**Kick-off: mobile base for rented delivery robots**

Our customer rents delivery robots to hotels, hospitals and restaurants. It wants a bare, self-navigating wheeled base on which it bolts its own cabinets. Staff bump, mop round and overload these units, and they come back for repair between hires. We need 400 a year. It is a mid-priced product.

**Work**
- Carry 50 kg at 1 m/s, indoors, on floors that may be wet.
- Climb 1:12 ramps and cross 10 mm door sills, empty or loaded.
- Stop within 500 mm from full speed, and before a stair edge. Stay put on a ramp once stopped, also after an emergency stop.
- Run an eight-hour shift and recharge within eight hours.
- See 270 degrees around itself, 150 to 300 mm above the floor.

**Size**
- At most 620 long, 460 wide and 420 mm high, with everything that swings out included.
- Turn on the spot within a 750 mm circle.
- At most 45 kg, so that two people can load it into a van.

**Interfaces**
- Cabinets locate on four pins, 6 mm across and 5 mm high, on 340 x 415 mm, the front pair 85 mm behind the base's front. They bolt to four M6 threads on 290 x 180 mm, the front pair 202 mm behind the front.
- Cabinets draw 24 V, 16 A, and may add their own stop buttons.
- The customer's dock touches two level strips, 70 mm long, centred 112 and 134 mm above the floor.

**Care**
- A technician changes a drive motor or the battery on site with the cabinet in place.
- No screw head stands proud outside, so that the base wipes clean.

We are a sheet-metal and machining shop. There is no budget for moulds, and final assembly is by hand.

---

## What the brief means in newtons

Group estimates put the base at 33 kg; a sum over the pieces comes nearer 38 kg. I size on 38 kg, so 88 kg loaded, or about 860 N.

- **Ramp:** 860 / 12 = 72 N, plus about 17 N of rolling drag. Over two wheels of 85 mm radius that is 3.8 N m each.
- **Stop:** at 2 m/s² from 1 m/s it takes 250 mm, plus 100 mm to react. The tyres must hold 88 × 2 = 176 N.
- **Docking:** at peak torque the wheels push with 2 × 18 / 0.085 = 424 N.
- **Cabinet:** 490 N down. At 0.5 g sideways, two pins share 245 N.

The hard part is grip. The tyres need much of the weight, whether the cabinet is empty or full and whatever the floor does.

## Choosing the layout

| Question | Option | Outcome |
|---|---|---|
| Drive axle | 100 mm from one end | Sweeps 950 mm; fails 750 |
| | **Near mid-length, castors at the corners** | Sweeps 662 mm |
| Tyre load | Springs set for 50 kg | Tyres push 430 N; the empty base weighs 373 N and lifts off its castors |
| | Springs set for empty | Tyres keep about 222 N; braking needs a friction of 0.8 |
| | **Soft springs plus a rocker to the front castor** | About 435 N loaded; braking needs 0.40 |
| Front castor's arm | Pivot across the robot | A sill's rearward blow swings the arm |
| | **Pivot along the robot** | The blow runs along the pivot and neither lifts nor jams the arm |
| Drive | Geared motors in line | About 150 mm each, with only 228 mm between the tyres |
| | **Hub motors** | Motor and bearings sit inside the wheel |

## Sharing weight between tyre and castor

Each hub motor's shaft is clamped in an aluminium block that slides 26 mm on two 12 mm rods. At ride height it has used 14 mm. Two coil springs press it down with 49 N.

The rest comes through a rubber buffer from a rocker, whose nose is linked to the front castor's arm. The castor acts at 75.5 mm from the arm's pivot and the link at 25 mm. The rocker's levers are 67.5 and 132 mm. So the buffer carries 75.5/25 × 67.5/132 = 1.54 times the castor's load. With 87 N on the castor, the tyre carries 1.54 × 87 + 49 + 35 (its own weight) = 218 N.

The castor can rise and fall about 10 mm. A rubber ring ends its rise. The link's threads level the frame.

## Drive wheels

The ramp asks 3.8 N m a wheel; the motor gives 6 rated and 18 peak, with no reducer. At 1 m/s it turns at 112 rpm.

The tyre's middle lies between a 6003 and a 6002 bearing. A 1050 N blow puts 1050 × 26/47.5 = 575 N on the inner one, and a side blow of 440 N at the floor, about half the loaded weight, adds 440 × 85/47.5 = 790 N. Its static rating is about 3 kN. Peak torque loads each rod bush with 18 / (2 × 0.044) = 205 N, or 1.4 MPa on 12 × 12 mm.

## A slot for the scanner

A 50 mm slot runs round the front and sides. No post stands in it: the front uprights are behind the core wall, and the deck overhangs them. The wall's flanks fall away at about 45 degrees, so a ray at 135 degrees from straight ahead just passes the nose.

A formed shell would need a mould with a 244 mm undercut. Cemented 3 mm ABS panels need none.

## Frame

A 4 mm steel plate carries everything. Its thickness follows from the flush M6 heads, whose seats are 3.2 mm deep. Four uprights hold a 2 mm deck on hat ribs. Steel bosses take the cabinet's weight past the plastic cover.

## Pieces

At 400 a year, flat blanks, short machining cycles and simple cutting dies pay; moulds don't.

| Pieces | Material | Process and what it asks |
|---|---|---|
| Base plate | S355 | Laser; drilled, tapped and countersunk in a jig |
| Drive housings, bridges | S355 | Laser, brake; reliefs where the housings' bends meet |
| Deck, ribs, channel, battery box | DC01 | Laser, brake; spot or TIG welds in deck and channel |
| Tray, brackets, wheel arches, stop pocket | 5052-H32 | Laser, brake |
| Outlet well | 5052-H32 | Spun; round, with a generous corner |
| Axle blocks, castor arms, pivots, rockers | 6061-T6 | Milled; bores reamed |
| Guide rods | C45 | Turned, hardened, ground, chromed |
| Top pins, payload bosses | S235 | Turned; spigots for welding |
| Shell panels | ABS | Routed, or bent hot; rebates locate the joints |
| Stops, gaskets, pads | Rubber, foam | Steel-rule die |
| Contact insulator | Phenolic laminate | Milled in one set-up |

**Bought:** hub motors, four swivel castors, a 38.4 V, 25 Ah battery, servo driver, lidar, depth camera, computers, 24 V converter, switches and fan.

## Stopping

Two stop loops run through the base's button and the cabinet's socket. Either one takes away the driver's run signal at once, and the driver brakes. The drive relay drops 0.8 s later, when the robot should be at rest on the level.

Two drop sensors look 30 degrees down from the slot's ceiling. They see the floor 520 mm ahead of the trailing front castors; stopping on a wet floor takes about 410 mm.

## Cables

Each motor lead leaves through the hollow shaft, loops in the centre channel and plugs in under the base plate. The loop takes up the wheel's travel. Three grommets in the electronics tray pass the wiring of the driver, lidar and camera. One plug frees the rear cover.

## Assembly and service

1. Build the drive modules and hang them under the plate.
2. Fit castor arms, rockers, uprights, battery box and castors.
3. Add driver, sensors and motors; close the channel over the leads.
4. Fit the loaded tray, then lower the shell over the frame.
5. Slide in the battery; fit rear cover, deck and top cover.

A motor comes out downward after four channel screws, its plug and four cap screws. The battery slides out rearward once the rear cover, retainer and bar are off. Neither job disturbs the cabinet.

## Check against the brief

The model that follows still lacks the wheel brakes, rear drop sensors, second stop button and service stand asked for below. All four hold up its release.

- **Size:** met. 547.5 mm over the contacts; about 435 mm wide with the front castors turned outward and raised; 363 mm high on the floor, 377 mm when lifted.
- **Turning circle:** met, 662 mm.
- **Mass:** met on estimate, 33 to 38 kg without the missing brakes, sensors and button, which may add 45 - 38 = 7 kg; to be weighed.
- **50 kg:** to be tested. I estimate up to 100 MPa in the deck at the ribs' ends.
- **1 m/s and the ramp:** met on torque, 3.8 of 6 N m; grip on a wet ramp to be tested.
- **10 mm sill:** to be tested. All six wheels should stay down. Square sills of 13 mm want a run-up, but at full speed they can throw a castor fork that is turned outward against the skirt, which must be cut back there.
- **Stop in 500 mm:** to be tested; 350 mm dry and 410 mm wet by calculation, on the level. Missed down a wet 1:12 ramp: grip of 88 / (2 × 0.31) = 142 N less 72 N leaves 0.8 m/s², so 100 + 630 = 730 mm. The robot must slow down for ramps, to a speed still to be worked out.
- **Stair edge:** to be tested forwards, missed in reverse. There is no rear drop sensor, so it reverses only to dock, the last stretch at 50 mm/s. It needs drop sensors at the rear too, and a reversing speed from which it stops within the floor they see.
- **Staying put on a ramp:** missed after an emergency stop. The driver holds the robot only while powered; afterwards the shorted windings let it creep. Each drive wheel needs a spring-applied brake that holds at least 6 N m without power, about twice the 72 × 0.085 / 2 = 3.1 N m that the ramp asks, as the mass is estimated and staff overload the robot. It costs mass and room, and a hand release for pushing.
- **Shift:** to be tested. 960 Wh over 8 h allows 120 W; the computers, sensors and fan take about 33 W. A cabinet that draws its full 24 × 16 = 384 W all the time misses the target: that alone empties the battery in 2.5 h. Such a cabinet needs 384 × 8 / 960 = 3.2 packs of 8 kg, which breaks the 45 kg limit; what will cabinets draw on average?
- **Recharge:** met if the dock gives 5 A: 25 Ah / 5 A = 5 h, plus the taper at the end.
- **270 degree view:** to be tested; the rays clear the nose by only about 1 mm. If the core wall clips them, it must move back. The slot's height is met: 208 to 258 mm above the floor.
- **Cabinet, supply and dock interfaces:** met by size: pins on 340 x 415 mm, 85 mm behind the front; threads on 290 x 180 mm, 202 mm behind it; 70 mm strips at 126 - 14 = 112 and 148 - 14 = 134 mm. The converter is rated 24 V, 16 A; its heat at full load is to be tested.
- **Bumps, mopping and overload:** not shown. The hub motors' sealing must be specified, and the base knocked, splashed and overloaded on trial.
- **On-site service:** met by layout for the battery, not yet for a motor: the base must be propped up with its cabinet on. Times to be tested. The technician needs a locking stand that lifts up to 45 + 50 = 95 kg by the frame, tested against tipping with the tallest cabinet.
- **No proud screw heads:** met, apart from the axle heads on the bought castors' forks; will the buyer accept those?
- **Mid price:** not costed.

One more weak spot: the stop button is sunk in the rear cover, where bumps can't reach it but people find it less easily. Cabinets should carry their own. The base also needs a second button in both loops, sunk against bumps, where people in front of it see and reach it.

design.py (build123d, millimetres) builds the pieces and their assembly, and ends with product, the parts list, where each made piece names the folder of its shop programs. Its other words: bodies: what moves as one, the first standing still; joins: how the copies of a body hold; joints: a tree, each at 0 in the pose drawn; stops: copies that meet at the end of a range; loops: pins that close a linkage; rolls: how it runs on the floor; springs: their two ends; order: each copy with the way it comes from, and how far; show: about six seconds of the product at work; along: threaded on before the wire is fixed; bends: pressed aside as the other moves; carries: the load of its use; yearly: how many are made in a year; spec: the ratings, loads, sizes and flows of such a product; drives: what moves each axis; tools: tool points with their payload; harnesses: wires and cables with their ends, holds and runs, cut to length. Part 1 of 4:

FILE: design.py
"""Indoor delivery robot base: two sprung hub motors, four castors, a steel frame and a slotted ABS shell.

x runs to the robot's left, y rearward from the drive axle, z up from the drive tyres.
The suspension stands fully extended, so the castors hang SAG above the tyres' lowest point.
On each side a rocker shares the load between tyre and front castor, so that on sills and ramps the tyres keep 40 to 50% of the weight.
"""
import math

from build123d import *


# ---- Shell
LENGTH, WIDTH = 540, 360
FRONT = -262
REAR = FRONT + LENGTH
SIDE = WIDTH / 2
SKIRT_Z, SLOT_Z, BROW_Z, TOP_Z = 119, 222, 272, 372
CORNER_R = 20
NOSE_Y, NOSE_HALF, SLOT_END = -158, 40, -18
WINDOW_W, WINDOW_H, WINDOW_Z = 80, 30, 149
WINDOW_T, WINDOW_LAP = 2, 6
SKIN, CORE_R, CORE_TAB, REBATE, ROUTED_R = 3, 3, 56, 1.5, 3.5
SEAM, SHELL_PLAY = 0.3, 0.5  # round the top cover and round the frame
IN_SIDE, IN_FRONT, IN_REAR = SIDE - SKIN, FRONT + SKIN, REAR - SKIN
CLEAT_L, CLEAT_W, CLEAT_H, CLEAT_HOLE = 24, 16, 12, 10
PIN_D, PIN_H = 6, 5
PINS = [(x, y) for x in (170, -170) for y in (FRONT + 85, FRONT + 500)]
PIN_SEAT, PIN_SPIGOT, WELD_PLAY = 5, 5, 0.1
BOSS_D, BOSS_SEAT, BOSS_SPIGOT = 18, 14, 9  # carry the payload past the plastic cover

# ---- Sheet gauges and holes
THIN = 1.5
ARCH_T, BRACKET_T, DECK_T, BOX_T, HOUSING_T, OUTLET_T, BRIDGE_T, BASE_T = 1, 2, 2, 2, 2, 4, 3, 4
CLEAR = {3: 3.4, 4: 4.5, 5: 5.5, 6: 6.6}  # ISO 273, medium
SUNK_CLEAR, SUNK_HEAD = {4: 5, 6: 7}, {4: 8.96, 6: 13.44}  # seats of ISO 10642 screws
TAP_DEPTH = 18  # blind M6 threads
INSERT = {3: (4, 6), 4: (5, 8)}  # heat-set inserts: hole, length
CLINCH = {4: (5.4, 7.9, 2), 6: (8.7, 11, 4)}  # self-clinching nuts: hole, body, height
WASHER = (12, 6.4, 1.6)  # ISO 7089 M6

# ---- Frame
BASE_TOP = SKIRT_Z + BASE_T
FRAME_SIDE, FRAME_FRONT = IN_SIDE - SHELL_PLAY, IN_FRONT + SHELL_PLAY
POST, FRONT_POST_X, FRONT_POST_Y, REAR_POST_X, REAR_POST_Y = 20, 45, -125, 100, 233
POSTS = [(s * x, y) for x, y in ((FRONT_POST_X, FRONT_POST_Y), (REAR_POST_X, REAR_POST_Y)) for s in (1, -1)]
DECK_Z = TOP_Z - SKIN
DECK_FLANGE, DECK_R = 25, 1.5
RIB_L, RIB_W, RIB_H, RIB_BRIM = 324, 34, 22, 16
RIBS_Y = (FRONT_POST_Y, REAR_POST_Y, (FRONT_POST_Y + REAR_POST_Y) / 2)
POST_TOP = DECK_Z - DECK_T - RIB_H
POST_L = POST_TOP - BASE_TOP
POST_TAPS_Z, BAR_Z = (296, 314), 152
DECK_WINDOW, DECK_WINDOWS = (72, 90), [(x, y) for x in (-84, 0, 84) for y in (-205, -36)] + [(0, 144), (84, 144)]
PAYLOAD_BOSSES = [(x, y) for x in (145, -145) for y in (-60, 120)]
TOP_SCREWS = [(x, y) for x in (150, -150) for y in (-235, -25, 185)]
FLOOR_CLEATS = [(IN_SIDE, -130, 90), (IN_SIDE, 135, 90), (-IN_SIDE, -130, -90), (-IN_SIDE, 135, -90),
                (106, IN_FRONT, 0), (-106, IN_FRONT, 0)]  # place on the wall and turn
REAR_CLEATS = [(s, z) for s in (1, -1) for z in (160, 328)]
DECK_REAR_SCREWS = [(x, DECK_Z - 16) for x in (60, -60)]

# ---- Hub motor: 6.5 inch servo hub, sizes along the axle from the shaft's shoulder
WHEEL_D, TYRE_W, CROWN, TRACK = 170, 46.5, 7, 275
AXLE_Z = WHEEL_D / 2
SHOULDER_X = 103
TYRE_IN = TRACK / 2 - TYRE_W / 2 - SHOULDER_X
TYRE_OUT = TYRE_IN + TYRE_W
DRUM_D, HUB_D, HUB_OUT = 126, 107, 69
LID_D, LID_IN, LID_OUT = 137, 6.5, 9
SHAFT_D, SHAFT_FLAT, SHAFT_L, SHAFT_BORE = 15, 13.4, 40.3, 8
SLOTS, POLES, STATOR_D, YOKE_D, STACK_IN, STACK = 27, 30, 104, 68, 24, 24
DRUM_BORE, STATOR_SEAT = 118, 22
INNER_BEARING, OUTER_BEARING, OUTER_BEARING_AT = (17, 35, 10), (15, 32, 9), 56  # 6003 and 6002
INNER_BEARING_AT = LID_IN + 1.5

# ---- Suspension
SAG = 14
TRAVEL = 26
ROD_D, ROD_PLAY, ROD_Y = 12, 0.06, 44  # the hard chrome takes up 0.02 of the play
BLOCK_W, BLOCK_L, BLOCK_R, SADDLE = 38, 124, 4, 52
ROD_X = SHOULDER_X - BLOCK_W / 2
BUSH_D, BUSH_L, BUSH_FLANGE, BUSH_T = 18, 12, 24, 3
CAP_L, CAP_TOP, CAP_GAP, CAP_GROOVE = 44, 20, 0.5, 15.2
CAP_SCREWS = [(x, y) for x in (-10, 10) for y in (-14.5, 14.5)]
STOP_D, STOP_BORE, STOP_T = 22, 11.4, 6  # 70 Shore A
SPRING_D, SPRING_WIRE, SPRING_COILS, SPRING_FREE = 29.5, 2, 9, 72  # a pair gives 50 N at ride height
BUFFER_D, BUFFER_BORE, BUFFER_SQUEEZE = 20, 8.5, 2  # rubber spring under the rocker, 70 Shore A, 28 N/mm
DOWEL_D, DOWEL_PRESS, BUFFER_PIN_L, BUFFER_PIN_SEAT = 8, 0.02, 45, 10
GUIDE_D, GUIDE_BORE, GUIDE_FLANGE, GUIDE_T = 24, 12.3, 31, 3
BRIDGE_Z, BRIDGE_W, BRIDGE_LEG, BRIDGE_FOOT, BRIDGE_R, BUFFER_WAY = 170, 44, 78, 112, 6, 28
WHEEL_WAY_X, WHEEL_WAY_HALF = SHOULDER_X + 3, WHEEL_D / 2 + 5
ARCH_Z = WHEEL_D + TRAVEL + 5
LEAD_IN = 0.5

# ---- Undercarriage
HOUSING_IN, HOUSING_STEP, HOUSING_OUT, HOUSING_HALF, HOUSING_FLANGE = 41.5, 101.5, 178, 92.5, 110
HOUSING_Z, HOUSING_FLOOR_Z = 51.5, 47.5
HOUSING_R, HOUSING_FLOOR_R = 3, 2.5  # inner bend radii of S355
JIG_HOLE, JIG_HOLES = 3, [(86.5, 63), (105.7, 63)]
HOUSING_STUDS = [(x, y) for y in (102, -102) for x in (ROD_X - 11, ROD_X + 11, 160)]
FOOT_W, FOOT_TOE, FOOT_HEEL, FOOT_STUDS = 34, 15, 41, [(x, 31) for x in (9, -9)]  # about a rod
FOOT_Z = HOUSING_FLOOR_Z + THIN
ROD_Z = FOOT_Z + BRACKET_T
ROD_L = BRIDGE_Z - ROD_Z
BLOCK_HALF = AXLE_Z - ROD_Z - STOP_T - BUSH_T
SPRING_Z = AXLE_Z + BLOCK_HALF
SPRING_L = BRIDGE_Z - GUIDE_T - SPRING_Z
BUMP_Z = SPRING_Z + BUSH_T + TRAVEL
GUIDE_L = BRIDGE_Z - BUMP_Z - STOP_T
HATCH_X, HATCH_W = 58, 50  # the cap and the motor's shaft come out downward through the housing's floor
CHANNEL_HALF, CHANNEL_Z, LIP_Z, LIP, SKID_W = 38.5, 57, 59.5, 9, 62
CHANNEL_SCREWS, KEY_WAY = [(x, y) for x in (24, -24) for y in (82, -82)], 9  # driven from below, through the floor
NOTCH_R, NOTCH_Z, GASKET_R, GASKET_T = 15, 87, 14, 4.5  # the motor lead's way
GASKET_Z = 66
LEAD_X, LEAD_Y, LEAD_WAY, LEAD_SOCKET = 10, -68, (36, 43), (10, 39.4)  # panel cut-outs for Mini-Fit 2 x 9
PLUG_PLATE, PLUG_PLATE_SCREWS = (74, 54), [(30, 10), (-30, 10)]
GROMMET_HOLE, GROMMET_BORE, GROMMET_D, GROMMET_LIP = 36, 30, 42, 2.5
BOX_FRONT, BOX_Z = 117.5, 80
BOX_HALF, BOX_FLANGE = 89, 110
BOX_STUDS = [(x, y) for x in (100, -100) for y in (140, 212)]

# ---- Castors
CASTOR_X = 143.5
CASTOR_INSET, TRAIL = 67.5, 27.5
CASTOR_Y = FRONT + CASTOR_INSET
CASTORS = [(s * CASTOR_X, y, turn) for y, turn in ((CASTOR_Y, 0), (REAR - CASTOR_INSET, 180)) for s in (1, -1)]
CASTOR_D, CASTOR_W, CASTOR_AXLE = 74, 32, 12
CASTOR_DROP = SKIRT_Z - SAG - CASTOR_D / 2
CASTOR_PLATE, CASTOR_PLATE_R, RACE_D, RACE_DROP = (63, 95, 3), 4, 62, 16
HOOD_R, HOOD_NOSE, FORK_W, FORK_L, FORK_T, FORK_DROP = 29.5, 24, 47, 47, 2.5, 80
HOOD_BLEND, CHEEK_DROP, AXLE_HEAD = 6, 61, 13.5
CASTOR_HOLES = [(x, y) for x in (22.5, -22.5) for y in (37, -37)]

# ---- Swing arms of the front castors; they pivot about y, so that a push on the wheel neither lifts nor jams them
ARM_W, ARM_H, ARM_HEAD_T, ARM_RISER, ARM_R = 48, 25, 10, 15, 5.5
ARM_HUB, ARM_UNDER, ARM_GAP = 8, 6, 3  # hub and neck below the pivot; play round the head in the base plate
ARM_Y, ARM_TOP = (CASTOR_PLATE[1] - ARM_W) / 2, SKIRT_Z + ARM_H
PIVOT_X, PIVOT_L, PIVOT_H, PIVOT_BACK, PIVOT_EDGE, THREAD_SINK = 68, 98, 24, 18, 10, 8
PIVOT_Y, PIVOT_Z, ARM_REACH = CASTOR_Y + ARM_Y, BASE_TOP + PIVOT_H / 2, CASTOR_X - PIVOT_X
PIVOT_BUSH_D, PIVOT_BUSH_L, PIVOT_FLANGE, PIVOT_FLANGE_T, PIVOT_FLOAT = 10, 9.5, 15, 1, 0.3
# Two spring pins dowel the block to the base plate; they cross its bore at both ends of the pivot pin, and shut it in
PIVOT_PIN_L, SPRING_PIN_D, SPRING_PINS = 80, 5, [(0, 43), (0, -43)]
POST_REACH, POST_WAY, POST_HEAD, POST_HEAD_T, BUMP_GAP = 32, 16, 23, 4, 3  # the bump stop's post
ARM_NECK, ARM_TIP = ARM_REACH - CASTOR_PLATE[0] / 2, ARM_REACH + CASTOR_PLATE[0] / 2
ARM_STEP, ARM_SLOT = ARM_NECK + ARM_RISER, ARM_W + 2 * PIVOT_FLANGE_T + PIVOT_FLOAT
POST_SHOULDER = ARM_TOP + BUMP_GAP + STOP_T - BASE_TOP
ARM_SWING, ARM_DROOP = 7, 8.2  # the castor rises 10, the last 4 into the bump stop, and falls 10 until the neck lies on the base plate
RELIEF_R, RELIEF_DEPTH, RELIEF_H = 40, 1.5, 12  # room in the skirt for the castor's head when a sill squeezes the bump stop
RELIEF_X = IN_SIDE + RELIEF_DEPTH - RELIEF_R

# ---- Rockers: the rear end lies on a drive wheel's buffer, and a link of two rod ends joins the front end to the castor arm
ROCKER_X, ROCKER_Y, ROCKER_W, ROCKER_H, ROCKER_TAIL = 93, -132, 20, 16, 14
CLEVIS_W, CLEVIS_T, CLEVIS_THROAT, CLEVIS_SCREWS, SHORT_TAP = 40, 16, 11, [(13, 0), (-13, 0)], 14
BALL_D, BALL_W, EYE_W = 12.7, 9, 6.75  # M6 rod ends
LOWER_EYE, UPPER_EYE = (18, 30, 12), (20, 36, 22)  # female and male: eye, length from the ball, thread
LINK_Z, LINK_L = 137, 56  # screwed in or out by up to 2, the link levels the frame
LINK_Y, LINK_REACH, ROCKER_Z = PIVOT_Y - (ARM_W + BALL_W) / 2, ROCKER_X - PIVOT_X, LINK_Z + LINK_L
ROCKER_NOSE, ROCKER_END = LINK_Y + BALL_W / 2 - ROCKER_Y, ROCKER_TAIL - ROCKER_Y
CLEVIS_H, CLEVIS_SLOT = ROCKER_Z - BASE_TOP - PIVOT_H, ROCKER_W + 2 * PIVOT_FLANGE_T + PIVOT_FLOAT
BUFFER_L = ROCKER_Z - ROCKER_H / 2 - SPRING_Z - SAG + BUFFER_SQUEEZE
PIVOT_SCREW, PIVOT_TIP = (-10, -37), LINK_REACH + CLEVIS_W / 2  # the block's rear lug carries the clevis
PIVOT_NOTCH = (FRONT_POST_X + POST / 2 + 1 - PIVOT_X, FRONT_POST_Y - POST / 2 - 1 - PIVOT_Y)  # clears the upright

# ---- Battery
BATTERY_VOLTS = 38.4
BATTERY_W, BATTERY_H = 167, 240
GRIP_W, GRIP_H, GRIP_DEPTH, GRIP_LIP, GRIPS_Z = 95, 26, 24, 4, (45, 190)  # one to draw it out by, one to carry it
STRIP_W, STRIP_L, STRIP_T, STRIP_R, STRIP_X = 25, 146, 2, 5, 55  # the pack slides on and between these
PAD_L, PAD_W, PAD_T, PAD_SQUEEZED = 150, 16, 5, 3.5
SIDE_PAD_L, SIDE_PAD_T, SIDE_PAD_X, SIDE_PAD_Y = 30, 3, BOX_HALF - BOX_T, -25  # keep the pack's top from swaying
BAY_FRONT, BAY_REAR = BOX_FRONT + BOX_T, REAR_POST_Y + POST / 2
BATTERY_L = BAY_REAR - BAY_FRONT - 2 * PAD_SQUEEZED
BATTERY_Y, BATTERY_Z = (BAY_FRONT + BAY_REAR) / 2, BOX_Z + BOX_T + STRIP_T
BATTERY_SOCKETS = {"XT60": (BATTERY_W / 2, 8, 224), "JST XH 3": (BATTERY_W / 2, -20, 204)}  # in reach of the rear opening
RETAINER_Z = BATTERY_Z + BATTERY_H + PAD_SQUEEZED
RETAINER_LIP, RETAINER_TAB, BAR_HALF, BAR_EDGE = 40, 26, 111, 10

# ---- Sensors
LIDAR_Y, LIDAR_HEAD, LIDAR_TOP = FRONT + 63, 44, 265
LIDAR_BODY, LIDAR_Z, LIDAR_H, LIDAR_PITCH = 60, 176, 41, 46
LIDAR_PORTS, LIDAR_PORT_Z = {"RJ45": -14, "JST XH 2": 14}, 14
LIDAR_LEG, LIDAR_FEET = 32, [(x, y) for x in (43, -43) for y in (18, -18)]
CAMERA_W, CAMERA_L, CAMERA_H, CAMERA_BACK, CAMERA_PITCH = 90, 23, 25, -233, 45
CAMERA_FEET = [(x, -14) for x in (52, -52)]
# The drop sensors look out through the slot's ceiling and see the floor 520 ahead of the front castors.
# With the payload a stop from 1 m/s takes 100 to react and 250 to brake at 2 m/s2, or 310 on a wet floor.
DROP_TILT, DROP_Y, DROP_Z, DROP_SLOT = 60, -220, 284, (10, 22)
DROP_BODY, DROP_HOLES, DROP_BLOCK_H = (11, 16, 18), [(5, 14), (-5, 14)], 26
DROP_X, CEILING_TOP = IN_SIDE - CLEAT_H - DROP_BODY[0] / 2, BROW_Z + SKIN
DOCK_EYES, DOCK_EYE_D = [(x, 180) for x in (50, -50)], 8
CAMERA_PORT, DROP_PORT, DOCK_PORT = 9, (0, 0, DROP_BODY[2]), (0, -8, -5)
AERIALS = [(12, 325), (74, 325)]  # along and up the right wall

# ---- Electronics
DRIVER_W, DRIVER_L, DRIVER_H, DRIVER_Y, DRIVER_LEDGE, DRIVER_FOOT = 97, 151, 52, 37, 22, 4
DRIVER_SCREWS = [(s * x, y) for s in (1, -1) for x, y in ((43.5, -35), (30, 70.5))]
MOTOR_PORT_Y, MOTOR_PORTS = -60, {"phase": 14, "hall": 27, "encoder": 39}
DRIVER_SUPPLY, DRIVER_CAN = (0, -8), (24, -20)
TRAY_Z, TRAY_HALF, TRAY_FLANGE, TRAY_BAY, TRAY_SCREW_Z = 232, 159, 24, 88, 217
TRAY_FRONT, TRAY_REAR = FRONT_POST_Y + POST / 2, REAR_POST_Y - POST / 2
TRAY_GROMMETS = {"data": (-58, -80), "signal": (30, -84), "power": (6, -22)}
PCB_T, PCB_R, STANDOFF_D, STANDOFF_L, PILLAR_L = 1.6, 3, 4.2, 10, 40
BOARD_Z = TRAY_Z - BRACKET_T + STANDOFF_L
UPPER_BOARD_Z = BOARD_Z + PCB_T + PILLAR_L
PC_AT, PC_SIZE = (-78, 43), (146, 102)  # 3.5 inch boards
PC_HOLES = [(x, y) for x in (69.5, -69.5) for y in (47.5, -47.5)]
PC_PORTS = {"link": (-24, "RJ45"), "camera": (4, "USB-A"), "lidar": (26, "RJ45"), "supply": (43, "Micro-Fit 2x1"),
            "serial": (55, "JST PH 3")}
PORT_Z, MOUNT_H, CUP_PITCH = 9.5, 5, 8
POWER_AT, POWER_SIZE = (82, 55), (140, 100)
POWER_HOLES = [(x, y) for x in (-65, 0, 65) for y in (45, -45)]
FUSE_PEG, FUSE_PEGS = 2.4, [(-6, 16.5), (-23, -3)]  # locate the holders of the main and the drive fuse
MOTION_AT, MOTION_SIZE = (72, -30), (80, 56)
MOTION_HOLES = [(x, y) for x in (35, -35) for y in (23, -23)]
LINK_NETS = ["+5V", "GND", "DRIVE_ON", "OUTLET_ON", "STAY_ON", "DOCK_L", "DOCK_R", "CANH", "CANL",
             "DOCK_SENSE", "DRIVE_SENSE", "KEY_SENSE", "B_SENSE", "RUN", "A_SENSE"]
CONVERTER_AT, CONVERTER_SIZE, CONVERTER_PITCH = (-122, 164), (62, 74, 32), 86
OUTLET_AT, OUTLET_Z, OUTLET_THREAD, OUTLET_W, SIGNAL_PITCH = (-108, 161), 345, 21, 34, 3
WELL_D, WELL_T, WELL_R = 70, 1, 4  # leaves the fingers 20 round a plug's ring, and keeps spills out of the robot
WELL_H, OUTLET_HOLE = DECK_Z - SHELL_PLAY - OUTLET_Z, OUTLET_THREAD + 0.3
# Mouth and depth; the RJ45, USB and XT60 sockets are as deep as their plugs
SOCKETS = {"RJ45": (13.9, 13.4, 2.5), "USB-A": (16.4, 8.4, 2.5), "USB-C": (12.4, 6.9, 2.5), "XT60": (15.9, 8.6, 2.5),
           "MR30": (12.1, 5.9, 6), "Micro-Fit 2x1": (7.3, 4.3, 6), "JST XH 2": (7.7, 6.1, 5), "JST XH 3": (10.2, 6.1, 5),
           "JST XH 4": (12.7, 6.1, 5), "JST PH 3": (8.2, 4.9, 4.5), "JST PH 6": (14.2, 4.9, 4.5)}

# ---- Rear cover, places as (x, z)
CONTACT_H, CONTACT_T, CONTACT_EDGE, CONTACT_OUT, CONTACT_Z, CONTACT_PITCH = 10.5, 3.5, 1, 7.5, 137, 22
CONTACT_L, CONTACT_STUD_X = 70, 22
CONTACT_BOSS = SKIN + CONTACT_OUT - CONTACT_T
# The insulator is a beam whose wings bear on the battery bar's legs: a push on the contacts goes into the rear uprights
INSULATOR, INSULATOR_WINGS, INSULATOR_R, INSULATOR_SCREW_X = (160, 44, 13), (228, 24), 4, 100
CONTACT_NUT_Y = IN_REAR - INSULATOR[2]
FITTING_D, FITTING_H = 22, 3
BUTTON_Z, JACK_Z = 202, 98
BUTTON_X, BUTTON_THREAD, JACK_X, JACK_THREAD = -135, 19, 45, 16
POCKET_AT, POCKET, POCKET_DEPTH, POCKET_SCREW, POCKET_EAR = (120, 260), 106, 24, 64, 60  # a flat palm goes in
STOP_HEAD, STOP_RISE = 40, 27  # level with the cover
STOP_THREAD, STOP_DEPTH, BUTTON_DEPTH, JACK_DEPTH, TAB_L, TAB_PITCH = 16, 24, 30, 14, 6, 8
REAR_PLUG = (142, 190, TRAY_Z + 4)  # the one plug of the cover
FAN_AT, FAN, FAN_T, FAN_PITCH = (-126, 280), 60, 15, 50

SEATED = (Align.CENTER, Align.CENTER, Align.MIN)
HANGING = (Align.CENTER, Align.CENTER, Align.MAX)
OUTWARD = Plane((0, 0, 0), x_dir=(1, 0, 0), z_dir=(0, 1, 0))


# ---- Features that many pieces share

def bent(points, t, r):
    """The section of a folded sheet: one face runs through the points, and the sheet lies to its left."""
    near = [Vector(*p) for p in points]
    ways = [(b - a).normalized() for a, b in zip(near, near[1:])]
    lefts = [Vector(-w.Y, w.X) for w in ways]
    mitres = [lefts[0], *((a + b) / (1 + a.dot(b)) for a, b in zip(lefts, lefts[1:])), lefts[-1]]
    far = [p + m * t for p, m in zip(near, mitres)]
    with BuildSketch() as section:
        Polygon(*near, *reversed(far), align=None)
        for k, (a, b) in enumerate(zip(ways, ways[1:]), 1):
            inner, outer = (far[k], near[k]) if a.cross(b).Z > 0 else (near[k], far[k])
            fillet(section.vertices().sort_by_distance(inner)[0], r)
            fillet(section.vertices().sort_by_distance(outer)[0], r + t)
    return section.sketch


def fold(axis, start, end, points, t, r=None):
    """Adds a folded sheet that runs along an axis; the points are (y, z), (x, z) or (x, y)."""
    plane, way = {"x": (Plane.YZ.offset(start), (1, 0, 0)), "y": (Plane.XZ.offset(-start), (0, 1, 0)),
                  "z": (Plane.XY.offset(start), (0, 0, 1))}[axis]
    extrude(plane * bent(points, t, r or t), amount=end - start, dir=way)


def block(xs, ys, zs, mode=Mode.ADD):
    """Adds or cuts a box between limits."""
    with Locations((sum(xs) / 2, sum(ys) / 2, sum(zs) / 2)):
        Box(abs(xs[1] - xs[0]), abs(ys[1] - ys[0]), abs(zs[1] - zs[0]), mode=mode)


def holes(plane, places, d, depth):
    """Cuts round holes that reach depth to each side of a plane."""
    with Locations(plane), Locations(*places):
        Cylinder(d / 2, 2 * depth, mode=Mode.SUBTRACT)


def countersinks(plane, places, d, depth):
    """Cuts seats for ISO 10642 screws into the face that the plane lies on."""
    with Locations(plane), Locations(*places):
        CounterSinkHole(SUNK_CLEAR[d] / 2, SUNK_HEAD[d] / 2, depth, counter_sink_angle=90)


def turned(*points, mode=Mode.ADD):
    """Adds or cuts a body of revolution about z, from (radius, z) points."""
    with BuildSketch(Plane.XZ) as profile:
        Polygon(*points, align=None)
    revolve(profile.sketch, Axis.Z, mode=mode)


def socket(kind, at, out, row):
    """Cuts the mouth that a plug goes into."""
    with Locations(Plane(at, x_dir=row, z_dir=out)):
        Box(*SOCKETS[kind], align=HANGING, mode=Mode.SUBTRACT)


def tube(outer, bore, length):
    with BuildPart() as piece:
        Cylinder(outer / 2, length, align=SEATED)
        Hole(bore / 2)
    return piece.part


def square(pitch):
    return [(x * pitch / 2, y * pitch / 2) for x in (1, -1) for y in (1, -1)]


def about(centre, places):
    return [(centre[0] + x, centre[1] + y) for x, y in places]


def lead_notch(radius):
    """The U-shaped way of a motor lead, in (y, z) from the base plate's underside."""
    with BuildSketch() as notch:
        with Locations((0, NOTCH_Z - SKIRT_Z)):
            Circle(radius)
            Rectangle(2 * radius, SKIRT_Z - NOTCH_Z, align=(Align.CENTER, Align.MIN))
    return notch.sketch


def core_line(inset=0):
    """The core wall's face in plan, from one side wall to the other, or a line that lies inset behind it."""
    slope = math.atan2(SLOT_END - NOSE_Y, IN_SIDE - NOSE_HALF)
    nose = (NOSE_HALF - inset * math.tan(slope / 2), NOSE_Y + inset)
    end = (IN_SIDE, SLOT_END + inset / math.cos(slope))
    return [(-end[0], end[1]), (-nose[0], nose[1]), nose, end]


CLEAT_SCREWS = [(x - CLEAT_HOLE * math.sin(math.radians(turn)), y + CLEAT_HOLE * math.cos(math.radians(turn)))
                for x, y, turn in FLOOR_CLEATS]
BRACKET_SCREWS = about((0, LIDAR_Y), LIDAR_FEET) + about((0, CAMERA_BACK), CAMERA_FEET)
BASE_TAPS = BRACKET_SCREWS + CHANNEL_SCREWS + about((0, DRIVER_Y), DRIVER_SCREWS) + about((0, LEAD_Y), PLUG_PLATE_SCREWS)
DROP_AIM = Pos(0, DROP_Y, DROP_Z) * Rot(-DROP_TILT, 0, 0)  # a sensor looks along its -z
DROP_SENSORS = [Pos(s * DROP_X, 0) * DROP_AIM for s in (1, -1)]
DROP_SCREWS = [tuple((DROP_AIM * Pos(0, y, z)).position)[1:] for y, z in DROP_HOLES]
DROP_BLOCK_Y = sum(y for y, _ in DROP_SCREWS) / 2
DROP_BOLTS = [Pos(s * (IN_SIDE - CLEAT_H), y, z) * Rot(0, -s * 90, 0) for s in (1, -1) for y, z in DROP_SCREWS]
CASTOR_SCREWS = [p for x, y, _ in CASTORS for p in about((x, y), CASTOR_HOLES)]
CASTOR_NUTS = [(x, y) for x, y in CASTOR_SCREWS if y > 0]
BLOCK_SCREWS = [(s * (PIVOT_X + PIVOT_SCREW[0]), PIVOT_Y + PIVOT_SCREW[1]) for s in (1, -1)]
BLOCK_PINS = [p for s in (1, -1) for p in about((s * PIVOT_X, PIVOT_Y), SPRING_PINS)]
CLEVIS_BOLTS = [p for s in (1, -1) for p in about((s * ROCKER_X, ROCKER_Y), CLEVIS_SCREWS)]
LUG_HOLES = about((LINK_REACH, ROCKER_Y - PIVOT_Y), CLEVIS_SCREWS)
BUMP_POSTS = [(s * (PIVOT_X + POST_REACH), PIVOT_Y) for s in (1, -1)]
STANDOFFS = about(PC_AT, PC_HOLES) + about(POWER_AT, POWER_HOLES) + about(MOTION_AT, MOTION_HOLES)
CONVERTER_SCREWS = about(CONVERTER_AT, [(0, s * CONVERTER_PITCH / 2) for s in (1, -1)])
REAR_SCREWS = [(s * (IN_SIDE - CLEAT_HOLE), z) for s, z in REAR_CLEATS] + DECK_REAR_SCREWS
POCKET_SCREWS = about(POCKET_AT, [(0, POCKET_SCREW), (0, -POCKET_SCREW)])
INSULATOR_SCREWS = [(s * INSULATOR_SCREW_X, CONTACT_Z) for s in (1, -1)]
FAN_SCREWS = about(FAN_AT, square(FAN_PITCH))
CONTACTS = [(0, CONTACT_Z + s * CONTACT_PITCH / 2) for s in (1, -1)]
CONTACT_STUDS = [(s * CONTACT_STUD_X, z) for _, z in CONTACTS for s in (1, -1)]


# ---- Frame

def make_base_plate():
    block_way, castor_way = SHOULDER_X - BLOCK_W - 4, CASTOR_X - CASTOR_PLATE[0] / 2 - ARM_GAP
    with BuildPart() as plate:
        with BuildSketch() as plan:
            with Locations((0, FRAME_FRONT)):
                Rectangle(2 * FRAME_SIDE, IN_REAR - SHELL_PLAY - FRAME_FRONT, align=(Align.CENTER, Align.MIN))
            fillet(plan.vertices().group_by(Axis.Y)[0], CORNER_R - SKIN - SHELL_PLAY)
            for s in (1, -1):
                with Locations((s * SIDE, 0)):
                    Rectangle(2 * (SIDE - WHEEL_WAY_X), 2 * WHEEL_WAY_HALF, mode=Mode.SUBTRACT)
                    Rectangle(2 * (SIDE - block_way), BLOCK_L + 6, mode=Mode.SUBTRACT)
                with Locations((s * SIDE, CASTOR_Y)):
                    Rectangle(2 * (SIDE - castor_way), CASTOR_PLATE[1] + 2 * ARM_GAP, mode=Mode.SUBTRACT)
            with Locations((0, REAR)):
                Rectangle(2 * BOX_HALF, 2 * (REAR - BAY_FRONT), mode=Mode.SUBTRACT)
            fillet(plan.vertices().filter_by_position(Axis.Y, FRAME_FRONT + 1, REAR), 3)
            with Locations((0, LEAD_Y)):
                RectangleRounded(*LEAD_WAY, 3, mode=Mode.SUBTRACT)
        extrude(amount=BASE_T)
        housing_studs = [(s * x, y) for s in (1, -1) for x, y in HOUSING_STUDS]
        holes(Plane.XY, housing_studs + BOX_STUDS, 7, BASE_T)
        holes(Plane.XY, CASTOR_NUTS, CLINCH[6][0], BASE_T)
        holes(Plane.XY, BASE_TAPS, 4, BASE_T)  # M4
        holes(Plane.XY, BLOCK_PINS, SPRING_PIN_D, BASE_T)
        underside = Plane((0, 0, 0), x_dir=(-1, 0, 0), z_dir=(0, 0, -1))
        countersinks(underside, POSTS + BLOCK_SCREWS + CLEVIS_BOLTS + BUMP_POSTS, 6, BASE_T)
        countersinks(underside, CLEAT_SCREWS, 4, BASE_T)
    return plate.part


def make_upright():
    with BuildPart() as post:
        Box(POST, POST, POST_L, align=SEATED)
        for z in (0, POST_L):
            holes(Plane.XY.offset(z), [(0, 0)], 6, TAP_DEPTH)  # M6
        holes(Plane.XZ, [(0, TRAY_SCREW_Z - BASE_TOP)], CLEAR[4], POST)
        holes(Plane.XZ, [(0, z - BASE_TOP) for z in (BAR_Z, *POST_TAPS_Z)], 4, POST)  # M4
    return post.part


def make_deck():
    relief = DECK_T + DECK_R + 1
    with BuildPart() as deck:
        fold("y", FRAME_FRONT + relief, IN_REAR - relief,
             [(FRAME_SIDE, -DECK_FLANGE), (FRAME_SIDE, 0), (-FRAME_SIDE, 0), (-FRAME_SIDE, -DECK_FLANGE)], DECK_T, DECK_R)
        fold("x", relief - FRAME_SIDE, FRAME_SIDE - relief,
             [(IN_REAR, -DECK_FLANGE), (IN_REAR, 0), (FRAME_FRONT, 0), (FRAME_FRONT, -DECK_FLANGE)], DECK_T, DECK_R)
        with BuildSketch(), Locations(*DECK_WINDOWS):
            RectangleRounded(*DECK_WINDOW, 20)
        extrude(amount=-DECK_T, mode=Mode.SUBTRACT)
        holes(Plane.XY, POSTS, 14, DECK_T)  # the way of screw and key
        holes(Plane.XY, [OUTLET_AT], WELL_D + 2 * WELL_T + 2, DECK_T)
        holes(Plane.XY, PAYLOAD_BOSSES, BOSS_SEAT + 3 * WELD_PLAY, DECK_T)
        holes(Plane.XY, PINS, PIN_SEAT, DECK_T)
        holes(Plane.XY, TOP_SCREWS, CLINCH[4][0], DECK_T)
        holes(Plane.XZ.offset(-IN_REAR), about((0, -DECK_Z), DECK_REAR_SCREWS), CLINCH[4][0], DECK_T)
    return deck.part


def make_deck_rib():
    web, brim, under = RIB_W / 2, RIB_W / 2 + RIB_BRIM, RIB_H - BRACKET_T
    with BuildPart() as rib:
        fold("x", -RIB_L / 2, RIB_L / 2, [(-brim, under), (-web, under), (-web, 0), (web, 0), (web, under), (brim, under)], BRACKET_T)
        holes(Plane.XY, [(x, 0) for x, _ in POSTS], CLEAR[6], BRACKET_T)
    return rib.part


def make_electronics_tray():
    relief, low = 2 * BRACKET_T + 1, -TRAY_FLANGE
    front, rear, side, bay = TRAY_FRONT + relief, TRAY_REAR - relief, TRAY_HALF - relief, BAY_FRONT - relief
    half = [(72, front), (side, -26), (side, rear), (TRAY_BAY, rear), (TRAY_BAY, bay)]
    with BuildPart() as tray:
        with BuildSketch():
            Polygon(*half, *((-x, y) for x, y in reversed(half)), align=None)
        extrude(amount=-BRACKET_T)
        fold("x", -60, 60, [(front, 0), (TRAY_FRONT, 0), (TRAY_FRONT, low)], BRACKET_T)
        fold("x", -80, 80, [(BAY_FRONT, low), (BAY_FRONT, 0), (bay, 0)], BRACKET_T)
        fold("y", -20, rear, [(TRAY_HALF, low), (TRAY_HALF, 0), (side, 0)], BRACKET_T)
        fold("y", -20, rear, [(-side, 0), (-TRAY_HALF, 0), (-TRAY_HALF, low)], BRACKET_T)
        for start, end in ((TRAY_BAY, side), (-side, -TRAY_BAY)):
            fold("x", start, end, [(TRAY_REAR, low), (TRAY_REAR, 0), (rear, 0)], BRACKET_T)
        holes(Plane.XY, TRAY_GROMMETS.values(), GROMMET_HOLE, BRACKET_T)
        holes(Plane.XY, STANDOFFS, STANDOFF_D, BRACKET_T)
        holes(Plane.XY, CONVERTER_SCREWS, CLINCH[4][0], BRACKET_T)
        for x, y in POSTS:
            holes(Plane.XZ.offset(-y), [(x, TRAY_SCREW_Z - TRAY_Z)], CLINCH[4][0], POST)
    return tray.part


# ---- Undercarriage, with z from the base plate's underside

def make_drive_housing():
    half, bend = HOUSING_HALF, HOUSING_T + HOUSING_R
    low, floor = HOUSING_Z - SKIRT_Z, HOUSING_FLOOR_Z - SKIRT_Z
    with BuildPart() as housing:
        fold("z", low, -bend - 1, [(HOUSING_IN, -half), (HOUSING_OUT, -half), (HOUSING_OUT, half), (HOUSING_IN, half)], HOUSING_T, HOUSING_R)
        block((HOUSING_OUT - HOUSING_T, HOUSING_OUT), (bend + 1 - half, half - bend - 1), (-bend - 1, -SEAM))
        fold("x", HOUSING_IN, HOUSING_OUT - bend - 1, [(HOUSING_FLANGE, 0), (half - HOUSING_T, 0), (half - HOUSING_T, -10)], HOUSING_T, HOUSING_R)
        fold("x", HOUSING_IN, HOUSING_OUT - bend - 1, [(HOUSING_T - half, -10), (HOUSING_T - half, 0), (-HOUSING_FLANGE, 0)], HOUSING_T, HOUSING_R)
        for s in (1, -1):
            block((HOUSING_IN, HOUSING_STEP), (s * half, s * (half - HOUSING_T)), (floor, low))
        holes(Plane.XZ, about((0, -SKIRT_Z), JIG_HOLES), JIG_HOLE, half)
        holes(Plane.XY, HOUSING_STUDS, 6, HOUSING_T)
    return housing.part


def make_housing_floor():
    floor = HOUSING_FLOOR_Z - SKIRT_Z
    with BuildPart() as angle:
        fold("y", HOUSING_T - HOUSING_HALF, HOUSING_HALF - HOUSING_T, [(HOUSING_IN, 0), (HOUSING_IN, floor), (HOUSING_STEP, floor)],
             THIN, HOUSING_FLOOR_R)
        extrude(Plane.YZ * lead_notch(NOTCH_R), amount=ROD_X, mode=Mode.SUBTRACT)
        with BuildSketch(Plane.XY.offset(floor)), Locations((HOUSING_STEP, 0)):
            RectangleRounded(2 * (HOUSING_STEP - HATCH_X), HATCH_W, 6)
        extrude(amount=THIN, mode=Mode.SUBTRACT)
        holes(Plane.XY.offset(floor), [(ROD_X + x, s * (ROD_Y + y)) for s in (1, -1) for x, y in FOOT_STUDS], 6, THIN)
    return angle.part


def make_centre_channel():
    half, low, flange = CHANNEL_HALF, CHANNEL_Z - SKIRT_Z, LEAD_WAY[0] / 2
    with BuildPart() as channel:
        fold("y", THIN - HOUSING_HALF, HOUSING_HALF - THIN,
             [(-flange, 0), (-half, 0), (-half, low), (half, low), (half, 0), (flange, 0)], THIN)
        extrude(Plane.YZ * lead_notch(NOTCH_R), amount=half, both=True, mode=Mode.SUBTRACT)
        holes(Plane.XY, CHANNEL_SCREWS, SUNK_CLEAR[4], THIN)
        holes(Plane.XY.offset(low), CHANNEL_SCREWS, KEY_WAY, THIN)
    return channel.part


def make_channel_front():
    with BuildPart() as front:
        fold("x", -CHANNEL_HALF, CHANNEL_HALF, [(-THIN - LIP, LIP_Z - SKIRT_Z), (0, LIP_Z - SKIRT_Z), (0, 0)], THIN)
    return front.part


def make_channel_back():
    with BuildPart() as back:
        block((-CHANNEL_HALF, CHANNEL_HALF), (0, THIN), (LIP_Z - SKIRT_Z, 0))
    return back.part


def make_skid_plate():
    with BuildPart() as skid:
        with BuildSketch():
            RectangleRounded(SKID_W, 2 * HOUSING_HALF + LIP, 2)
        extrude(amount=-THIN)
        holes(Plane.XY, about((0, LIP / 2), CHANNEL_SCREWS), KEY_WAY, THIN)
    return skid.part


def make_lead_gasket():
    with BuildPart() as gasket:
        extrude(lead_notch(NOTCH_Z - GASKET_Z), amount=GASKET_T)
        extrude(lead_notch(GASKET_R), amount=GASKET_T, mode=Mode.SUBTRACT)
    return gasket.part


def make_battery_box():
    half, low, relief = BOX_HALF, BOX_Z - SKIRT_Z, 2 * BOX_T + 0.5
    with BuildPart() as box:
        fold("y", BOX_FRONT + relief, IN_REAR,
             [(-BOX_FLANGE, -BOX_T), (-half, -BOX_T), (-half, low), (half, low), (half, -BOX_T), (BOX_FLANGE, -BOX_T)], BOX_T)
        fold("x", relief - half, half - relief, [(BOX_FRONT, -SEAM), (BOX_FRONT, low), (BOX_FRONT + 10, low)], BOX_T)
        holes(Plane.XY, BOX_STUDS, 6, BOX_T)
    return box.part


# ---- Suspension

def make_axle_block():
    with BuildPart() as axle_block:
        with BuildSketch():
            RectangleRounded(BLOCK_W, BLOCK_L, BLOCK_R)
        extrude(amount=BLOCK_HALF, both=True)
        holes(Plane.XY, [(0, ROD_Y), (0, -ROD_Y)], BUSH_D, BLOCK_HALF)  # H7
        holes(Plane.XY.offset(BLOCK_HALF), [(ROCKER_X - ROD_X, 0)], DOWEL_D - DOWEL_PRESS, BUFFER_PIN_SEAT + 1)
        chamfer([wire.edge() for face in axle_block.faces().filter_by(Plane.XY) for wire in face.inner_wires()], LEAD_IN)
        Box(BLOCK_W, SADDLE, BLOCK_HALF, align=HANGING, mode=Mode.SUBTRACT)
        holes(Plane.YZ, [(0, 0)], SHAFT_D, BLOCK_W)  # H7
        holes(Plane.XY, CAP_SCREWS, 6, TAP_DEPTH)  # M6
    return axle_block.part


def make_axle_cap():
    with BuildPart() as cap:
        with BuildSketch(Plane.XY.offset(CAP_GAP)):
            RectangleRounded(BLOCK_W, CAP_L, BLOCK_R)
        extrude(amount=CAP_TOP - CAP_GAP)
        Box(BLOCK_W, CAP_GROOVE, SHAFT_FLAT - SHAFT_D / 2, align=SEATED, mode=Mode.SUBTRACT)  # bears on the flat
        holes(Plane.XY, CAP_SCREWS, CLEAR[6], CAP_TOP)
    return cap.part


def make_guide_rod():
    with BuildPart() as rod:
        Cylinder((ROD_D - ROD_PLAY) / 2, ROD_L, align=SEATED)
        chamfer(rod.edges().filter_by(GeomType.CIRCLE), LEAD_IN)
        for z in (0, ROD_L):
            holes(Plane.XY.offset(z), [(0, 0)], 6, TAP_DEPTH)  # M6
    return rod.part


def make_rod_foot():
    """Floats 0.5 on its studs, so that the axle block sets the rods' spacing before the nuts are drawn down."""
    with BuildPart() as foot:
        with BuildSketch(), Locations((0, -FOOT_TOE)):
            RectangleRounded(FOOT_W, FOOT_TOE + FOOT_HEEL, 4, align=(Align.CENTER, Align.MIN))
        extrude(amount=BRACKET_T)
        holes(Plane.XY, [(0, 0)], 6, BRACKET_T)
        holes(Plane.XY, FOOT_STUDS, 7, BRACKET_T)
    return foot.part


def make_spring_guide():
    with BuildPart() as guide:
        Cylinder(GUIDE_D / 2, GUIDE_L, align=HANGING)
        chamfer(guide.edges().sort_by(Axis.Z)[0], 1)
        Cylinder(GUIDE_FLANGE / 2, GUIDE_T, align=HANGING)
        Hole(GUIDE_BORE / 2)
    return guide.part


def make_spring():
    return tube(SPRING_D, SPRING_D - 2 * SPRING_WIRE, SPRING_L)


def make_load_buffer():
    return tube(BUFFER_D, BUFFER_BORE, BUFFER_L)


def make_travel_stop():
    return tube(STOP_D, STOP_BORE, STOP_T)


def make_bridge():
    leg, top = BRIDGE_LEG - BRIDGE_T, BRIDGE_Z - BASE_TOP
    with BuildPart() as bridge:
        fold("x", -BRIDGE_W / 2, BRIDGE_W / 2,
             [(-BRIDGE_FOOT, 0), (-leg, 0), (-leg, top), (leg, top), (leg, 0), (BRIDGE_FOOT, 0)], BRIDGE_T, BRIDGE_R)
        holes(Plane.XY, [(x - ROD_X, y) for x, y in HOUSING_STUDS if x < SHOULDER_X], 7, BRIDGE_T)
        holes(Plane.XY.offset(top), [(0, ROD_Y), (0, -ROD_Y)], CLEAR[6], BRIDGE_T)
        with BuildSketch(Plane.XY.offset(top)), Locations((ROCKER_X - ROD_X + BRIDGE_W / 2, 0)):
            SlotCenterToCenter(BRIDGE_W, BUFFER_WAY)
        extrude(amount=BRIDGE_T, mode=Mode.SUBTRACT)
    return bridge.part


def make_bush():
    with BuildPart() as bush:
        Cylinder(BUSH_D / 2, BUSH_L - BUSH_T, align=HANGING)
        Cylinder(BUSH_FLANGE / 2, BUSH_T, align=SEATED)
        Hole(ROD_D / 2)
        chamfer(bush.edges().group_by(Axis.Z)[0] + bush.edges().group_by(Axis.Z)[-1], 0.4)
    return bush.part


def make_wheel_arch():
    half, top, wall, relief = WHEEL_WAY_HALF, ARCH_Z - BASE_TOP, WHEEL_WAY_X + 2 * ARCH_T, 2 * ARCH_T
    with BuildPart() as arch:
        fold("x", wall + relief, FRAME_SIDE - SHELL_PLAY,
             [(-BRIDGE_FOOT, 0), (-half, 0), (-half, top), (half, top), (half, 0), (BRIDGE_FOOT, 0)], ARCH_T)
        fold("y", relief - half, half - relief, [(wall, SEAM), (wall, top), (wall + 10, top)], ARCH_T)
        holes(Plane.XY, [(x, y) for x, y in HOUSING_STUDS if x > SHOULDER_X], 7, ARCH_T)
    return arch.part


# ---- Swing arms of the front castors, and the rockers

def arm_plan():
    """x runs from the pivot, and y from the castor's axis."""
    with BuildSketch() as plan:
        with Locations((ARM_REACH, 0)):
            Rectangle(*CASTOR_PLATE[:2])
        with Locations((-ARM_HUB, ARM_Y)):
            Rectangle(ARM_REACH, ARM_W, align=(Align.MIN, Align.CENTER))
        fillet(plan.vertices().filter_by_position(Axis.X, 0, ARM_TIP), ARM_R)
    return plan.sketch


def castor_arm(mirrored):
    length, pivot = CASTOR_PLATE[1], PIVOT_Z - SKIRT_Z
    with BuildPart() as arm:
        extrude(arm_plan(), amount=ARM_H)
        block((ARM_STEP, ARM_TIP), (-length, length), (ARM_HEAD_T, ARM_H), Mode.SUBTRACT)
        block((-ARM_HUB, ARM_NECK), (-length, length), (0, pivot - ARM_HUB), Mode.SUBTRACT)
        block((ARM_HUB, ARM_NECK), (-length, length), (0, pivot - ARM_UNDER), Mode.SUBTRACT)
        holes(Plane.XZ, [(0, pivot)], PIVOT_BUSH_D, length)  # H7
        chamfer([wire.edge() for face in arm.faces().filter_by(Plane.XZ) for wire in face.inner_wires()], LEAD_IN)
        holes(Plane.XZ.offset(ARM_W / 2 - ARM_Y), [(LINK_REACH, LINK_Z - SKIRT_Z)], 6, SHORT_TAP)  # M6
        holes(Plane.XY, [(POST_REACH, ARM_Y)], POST_WAY, ARM_H)
        with Locations(Plane((ARM_REACH, 0, 0), x_dir=(1, 0, 0), z_dir=(0, 0, -1))), Locations(*CASTOR_HOLES):
            CounterSinkHole(3, THREAD_SINK / 2, SHORT_TAP, counter_sink_angle=90)  # M6
        if mirrored:
            mirror(about=Plane.YZ, mode=Mode.REPLACE)
    return arm.part

def make_left_castor_arm():
    return castor_arm(False)


def make_right_castor_arm():
    return castor_arm(True)


def make_pivot_block():
    """About the middle of the pivot; turned over, it serves the right side."""
    end, high = PIVOT_L / 2, (-PIVOT_H / 2, PIVOT_H / 2)
    with BuildPart() as pivot:
        block((-PIVOT_BACK, PIVOT_TIP), (-end, end), high)
        holes(Plane.XZ, [(0, 0)], DOWEL_D, end)  # H7
        chamfer(pivot.edges().filter_by(GeomType.CIRCLE), LEAD_IN)
        block((-PIVOT_EDGE, PIVOT_TIP), (-ARM_SLOT / 2, ARM_SLOT / 2), high, Mode.SUBTRACT)
        block((PIVOT_EDGE, PIVOT_TIP), (-end, 0), high, Mode.SUBTRACT)
        block((-PIVOT_BACK, PIVOT_NOTCH[0]), (PIVOT_NOTCH[1], end), high, Mode.SUBTRACT)
        holes(Plane.XY, [PIVOT_SCREW], 6, PIVOT_H)  # M6
        holes(Plane.XY, LUG_HOLES, CLEAR[6], PIVOT_H)
        holes(Plane.XY, SPRING_PINS, SPRING_PIN_D, PIVOT_H)
    return pivot.part


def make_pivot_bush():
    with BuildPart() as bush:
        Cylinder(PIVOT_BUSH_D / 2 + 0.02, PIVOT_BUSH_L - PIVOT_FLANGE_T, align=HANGING)
        chamfer(bush.edges().sort_by(Axis.Z)[0], 0.3)
        Cylinder(PIVOT_FLANGE / 2, PIVOT_FLANGE_T, align=SEATED)
        Hole(DOWEL_D / 2 + 0.02)
    return bush.part


def make_bump_post():
    with BuildPart() as post:
        turned((0, 0), (ROD_D / 2 - LEAD_IN, 0), (ROD_D / 2, LEAD_IN), (ROD_D / 2, POST_SHOULDER), (POST_HEAD / 2, POST_SHOULDER),
               (POST_HEAD / 2, POST_SHOULDER + POST_HEAD_T), (0, POST_SHOULDER + POST_HEAD_T))
        holes(Plane.XY, [(0, 0)], 6, TAP_DEPTH)  # M6
    return post.part


def make_rocker():
    with BuildPart() as rocker:
        block((-ROCKER_W / 2, ROCKER_W / 2), (ROCKER_NOSE, ROCKER_END), (-ROCKER_H / 2, ROCKER_H / 2))
        holes(Plane.YZ, [(0, 0)], PIVOT_BUSH_D, ROCKER_W)  # H7
        chamfer(rocker.edges().filter_by(GeomType.CIRCLE), LEAD_IN)
        holes(Plane.XZ.offset(-ROCKER_NOSE), [(0, 0)], 6, SHORT_TAP)  # M6
    return rocker.part


def make_rocker_clevis():
    """About the rocker's pivot."""
    with BuildPart() as clevis:
        block((-CLEVIS_W / 2, CLEVIS_W / 2), (-CLEVIS_T / 2, CLEVIS_T / 2), (-CLEVIS_H, CLEVIS_THROAT))
        holes(Plane.YZ, [(0, 0)], DOWEL_D, CLEVIS_W)  # H7
        chamfer(clevis.edges().filter_by(GeomType.CIRCLE).sort_by(Axis.X)[-1], LEAD_IN)
        Box(CLEVIS_SLOT, CLEVIS_T, 2 * CLEVIS_THROAT, mode=Mode.SUBTRACT)
        holes(Plane.XY.offset(-CLEVIS_H), CLEVIS_SCREWS, 6, SHORT_TAP)  # M6
    return clevis.part


def rod_end(eye, stem):
    """A rod end's body, with its bore along y and its stem downward."""
    with BuildPart() as body:
        Cylinder(eye / 2, EYE_W, rotation=(90, 0, 0))
        fillet(body.edges().filter_by(GeomType.CIRCLE), 0.15 * EYE_W)
        add(stem)
        for s in (1, -1):  # the race lies below the eye's faces
            holes(Plane.XZ.offset(s * EYE_W / 2), [(0, 0)], 0.7 * BALL_D + 0.3 * eye, 0.05 * EYE_W)
        Sphere(BALL_D / 2 + 0.03, mode=Mode.SUBTRACT)
    return body.part


def make_lower_rod_end():
    eye, length, thread = LOWER_EYE
    root = (BALL_D + eye) / 4
    with BuildPart() as stem:
        turned((0, -length), (5, -length), (5, -root), (0, -root))
        hexagon(11, -length, 5)
        holes(Plane.XY.offset(-length), [(0, 0)], 6, thread)  # M6
    return rod_end(eye, stem.part)


def make_upper_rod_end():
    eye, length, thread = UPPER_EYE
    root = (BALL_D + eye) / 4
    with BuildPart() as stem:
        turned((0, -root), (3.48, -root), (3.36, -eye / 2 - 1), (3, thread - length), (3, 1 - length), (2.3, -length), (0, -length))
    return rod_end(eye, stem.part)


def make_rod_end_ball():
    with BuildPart() as ball:
        Sphere(BALL_D / 2)
        Box(BALL_D, BALL_W, BALL_D, mode=Mode.INTERSECT)
        holes(Plane.XZ, [(0, 0)], 6, BALL_W)
    return ball.part


# ---- Hub motor, about z, which points outboard

def make_motor_shaft():
    inner, outer, seat = INNER_BEARING[0] / 2 - 0.02, OUTER_BEARING[0] / 2 - 0.02, STATOR_SEAT / 2
    step, end = INNER_BEARING_AT + INNER_BEARING[2] + 0.1, OUTER_BEARING_AT + OUTER_BEARING[2] - 0.5
    with BuildPart() as shaft:
        turned((0, -SHAFT_L), (SHAFT_D / 2 - LEAD_IN, -SHAFT_L), (SHAFT_D / 2, LEAD_IN - SHAFT_L), (SHAFT_D / 2, 0), (inner, 0),
               (inner, step), (seat, step), (seat, OUTER_BEARING_AT - 0.1), (outer, OUTER_BEARING_AT - 0.1), (outer, end), (0, end))
        block((-SHAFT_D, SHAFT_D), (-SHAFT_D, SHAFT_D / 2 - SHAFT_FLAT), (-SHAFT_L, 0), Mode.SUBTRACT)
        holes(Plane.XY.offset(-SHAFT_L), [(0, 0)], SHAFT_BORE, SHAFT_L + STACK_IN)
    return shaft.part


def make_stator():
    with BuildPart() as stator:
        with BuildSketch(Plane.XY.offset(STACK_IN)):
            Circle(STATOR_D / 2)
            Circle(STATOR_D / 2 - 2, mode=Mode.SUBTRACT)
            with PolarLocations(STATOR_D / 2, SLOTS, 180 / SLOTS):
                Rectangle(6, 2.5, mode=Mode.SUBTRACT)
            with PolarLocations((STATOR_D + YOKE_D) / 4 - 1, SLOTS):
                Rectangle((STATOR_D - YOKE_D) / 2, 4)
            Circle(YOKE_D / 2)
            Circle(STATOR_SEAT / 2, mode=Mode.SUBTRACT)
            with PolarLocations(21, 6):
                Circle(6, mode=Mode.SUBTRACT)
        extrude(amount=STACK)
    return stator.part


def make_winding():
    root = YOKE_D / 2 + 3
    with BuildPart() as coil:
        with BuildSketch(Plane((root, 0, STACK_IN + STACK / 2), x_dir=(0, 1, 0), z_dir=(1, 0, 0))):
            RectangleRounded(8.2, STACK + 8, 3)
            Rectangle(4, STACK, mode=Mode.SUBTRACT)
        extrude(amount=12)
    with BuildPart() as winding:
        with PolarLocations(0, SLOTS):
            add(coil.part)
        turned((root - 2, STACK_IN - 3), (root + 1, STACK_IN - 3), (root + 1, STACK_IN - 1.5), (root - 2, STACK_IN - 1.5))
    return winding.part


def make_magnet_ring():
    with BuildPart() as ring:
        with BuildSketch(Plane.XY.offset(STACK_IN)):
            Circle(DRUM_BORE / 2)
            Circle(DRUM_BORE / 2 - 3.5, mode=Mode.SUBTRACT)
            with PolarLocations(STATOR_D / 2 + 0.6, POLES):
                Rectangle(3.5, 10, align=(Align.MIN, Align.CENTER))
        extrude(amount=STACK)
    return ring.part


def make_wheel_drum():
    rim, bore, seat, floor = DRUM_D / 2, DRUM_BORE / 2, OUTER_BEARING[1] / 2, OUTER_BEARING_AT + OUTER_BEARING[2]
    with BuildPart() as drum:
        turned((bore, LID_OUT), (rim, LID_OUT), (rim, TYRE_OUT), (HUB_D / 2, HUB_OUT), (0, HUB_OUT), (0, floor), (seat, floor),
               (seat, OUTER_BEARING_AT), (seat + 4, OUTER_BEARING_AT), (seat + 5, floor), (HUB_D / 2 - 2, floor), (bore, TYRE_OUT - 2))
    return drum.part


def make_wheel_lid():
    bore, seat, boss = DRUM_BORE / 2, INNER_BEARING[1] / 2, INNER_BEARING_AT + INNER_BEARING[2]
    with BuildPart() as lid:
        turned((seat - 4, LID_IN), (LID_D / 2, LID_IN), (LID_D / 2, LID_OUT), (bore, LID_OUT), (bore, LID_OUT + 5),
               (bore - 3, LID_OUT + 5), (bore - 3, LID_OUT + 1), (seat + 4, LID_OUT + 1), (seat + 4, boss), (seat, boss),
               (seat, INNER_BEARING_AT), (seat - 4, INNER_BEARING_AT))
    return lid.part


def make_tyre():
    seat, edge = DRUM_D / 2, WHEEL_D / 2 - CROWN
    with BuildPart() as tyre:
        with BuildSketch(Plane.XZ):
            with BuildLine():
                Polyline((edge, TYRE_OUT), (seat, TYRE_OUT), (seat, TYRE_IN), (edge, TYRE_IN))
                ThreePointArc((edge, TYRE_IN), (WHEEL_D / 2, TYRE_IN + TYRE_W / 2), (edge, TYRE_OUT))
            make_face()
        revolve(axis=Axis.Z)
    return tyre.part


def make_bearing(bore, outer, width):
    with BuildPart() as bearing:
        Cylinder(outer / 2, width, align=SEATED)
        Hole(bore / 2)
        for z in (0, width - 0.5):  # seals
            turned((bore / 2 + 2.5, z), (outer / 2 - 2.5, z), (outer / 2 - 2.5, z + 0.5), (bore / 2 + 2.5, z + 0.5), mode=Mode.SUBTRACT)
    return bearing.part


def make_encoder_ring():
    seat, boss = INNER_BEARING[1] / 2, INNER_BEARING_AT + INNER_BEARING[2]
    with BuildPart() as ring:
        turned((seat + 4, boss - 4), (seat + 9, boss - 4), (seat + 9, boss + 2), (seat + 4, boss + 2))
    return ring.part


def make_encoder_board():
    with BuildPart() as board:
        turned((STATOR_SEAT / 2, STACK_IN - PCB_T), (31, STACK_IN - PCB_T), (31, STACK_IN), (STATOR_SEAT / 2, STACK_IN))
        with Locations((0, 24, STACK_IN - PCB_T)):
            Box(6, 5, 1.5, align=HANGING)  # reading head
    return board.part


# ---- Castor, from its plate's top; it trails toward +y

def make_castor_plate():
    with BuildPart() as plate:
        Box(*CASTOR_PLATE, align=HANGING)
        fillet(plate.edges().filter_by(Axis.Z), CASTOR_PLATE_R)
        Cylinder(RACE_D / 2, RACE_DROP, align=HANGING)
        neck = -RACE_DROP - FORK_T - 0.2
        turned((0, -RACE_DROP), (0, neck - 3), (18, neck - 3), (18, neck), (10, neck), (10, -RACE_DROP))  # king pin, lower race
        countersinks(Plane((0, 0, -CASTOR_PLATE[2]), x_dir=(1, 0, 0), z_dir=(0, 0, -1)), CASTOR_HOLES, 6, 2 * CASTOR_PLATE[2])
    return plate.part
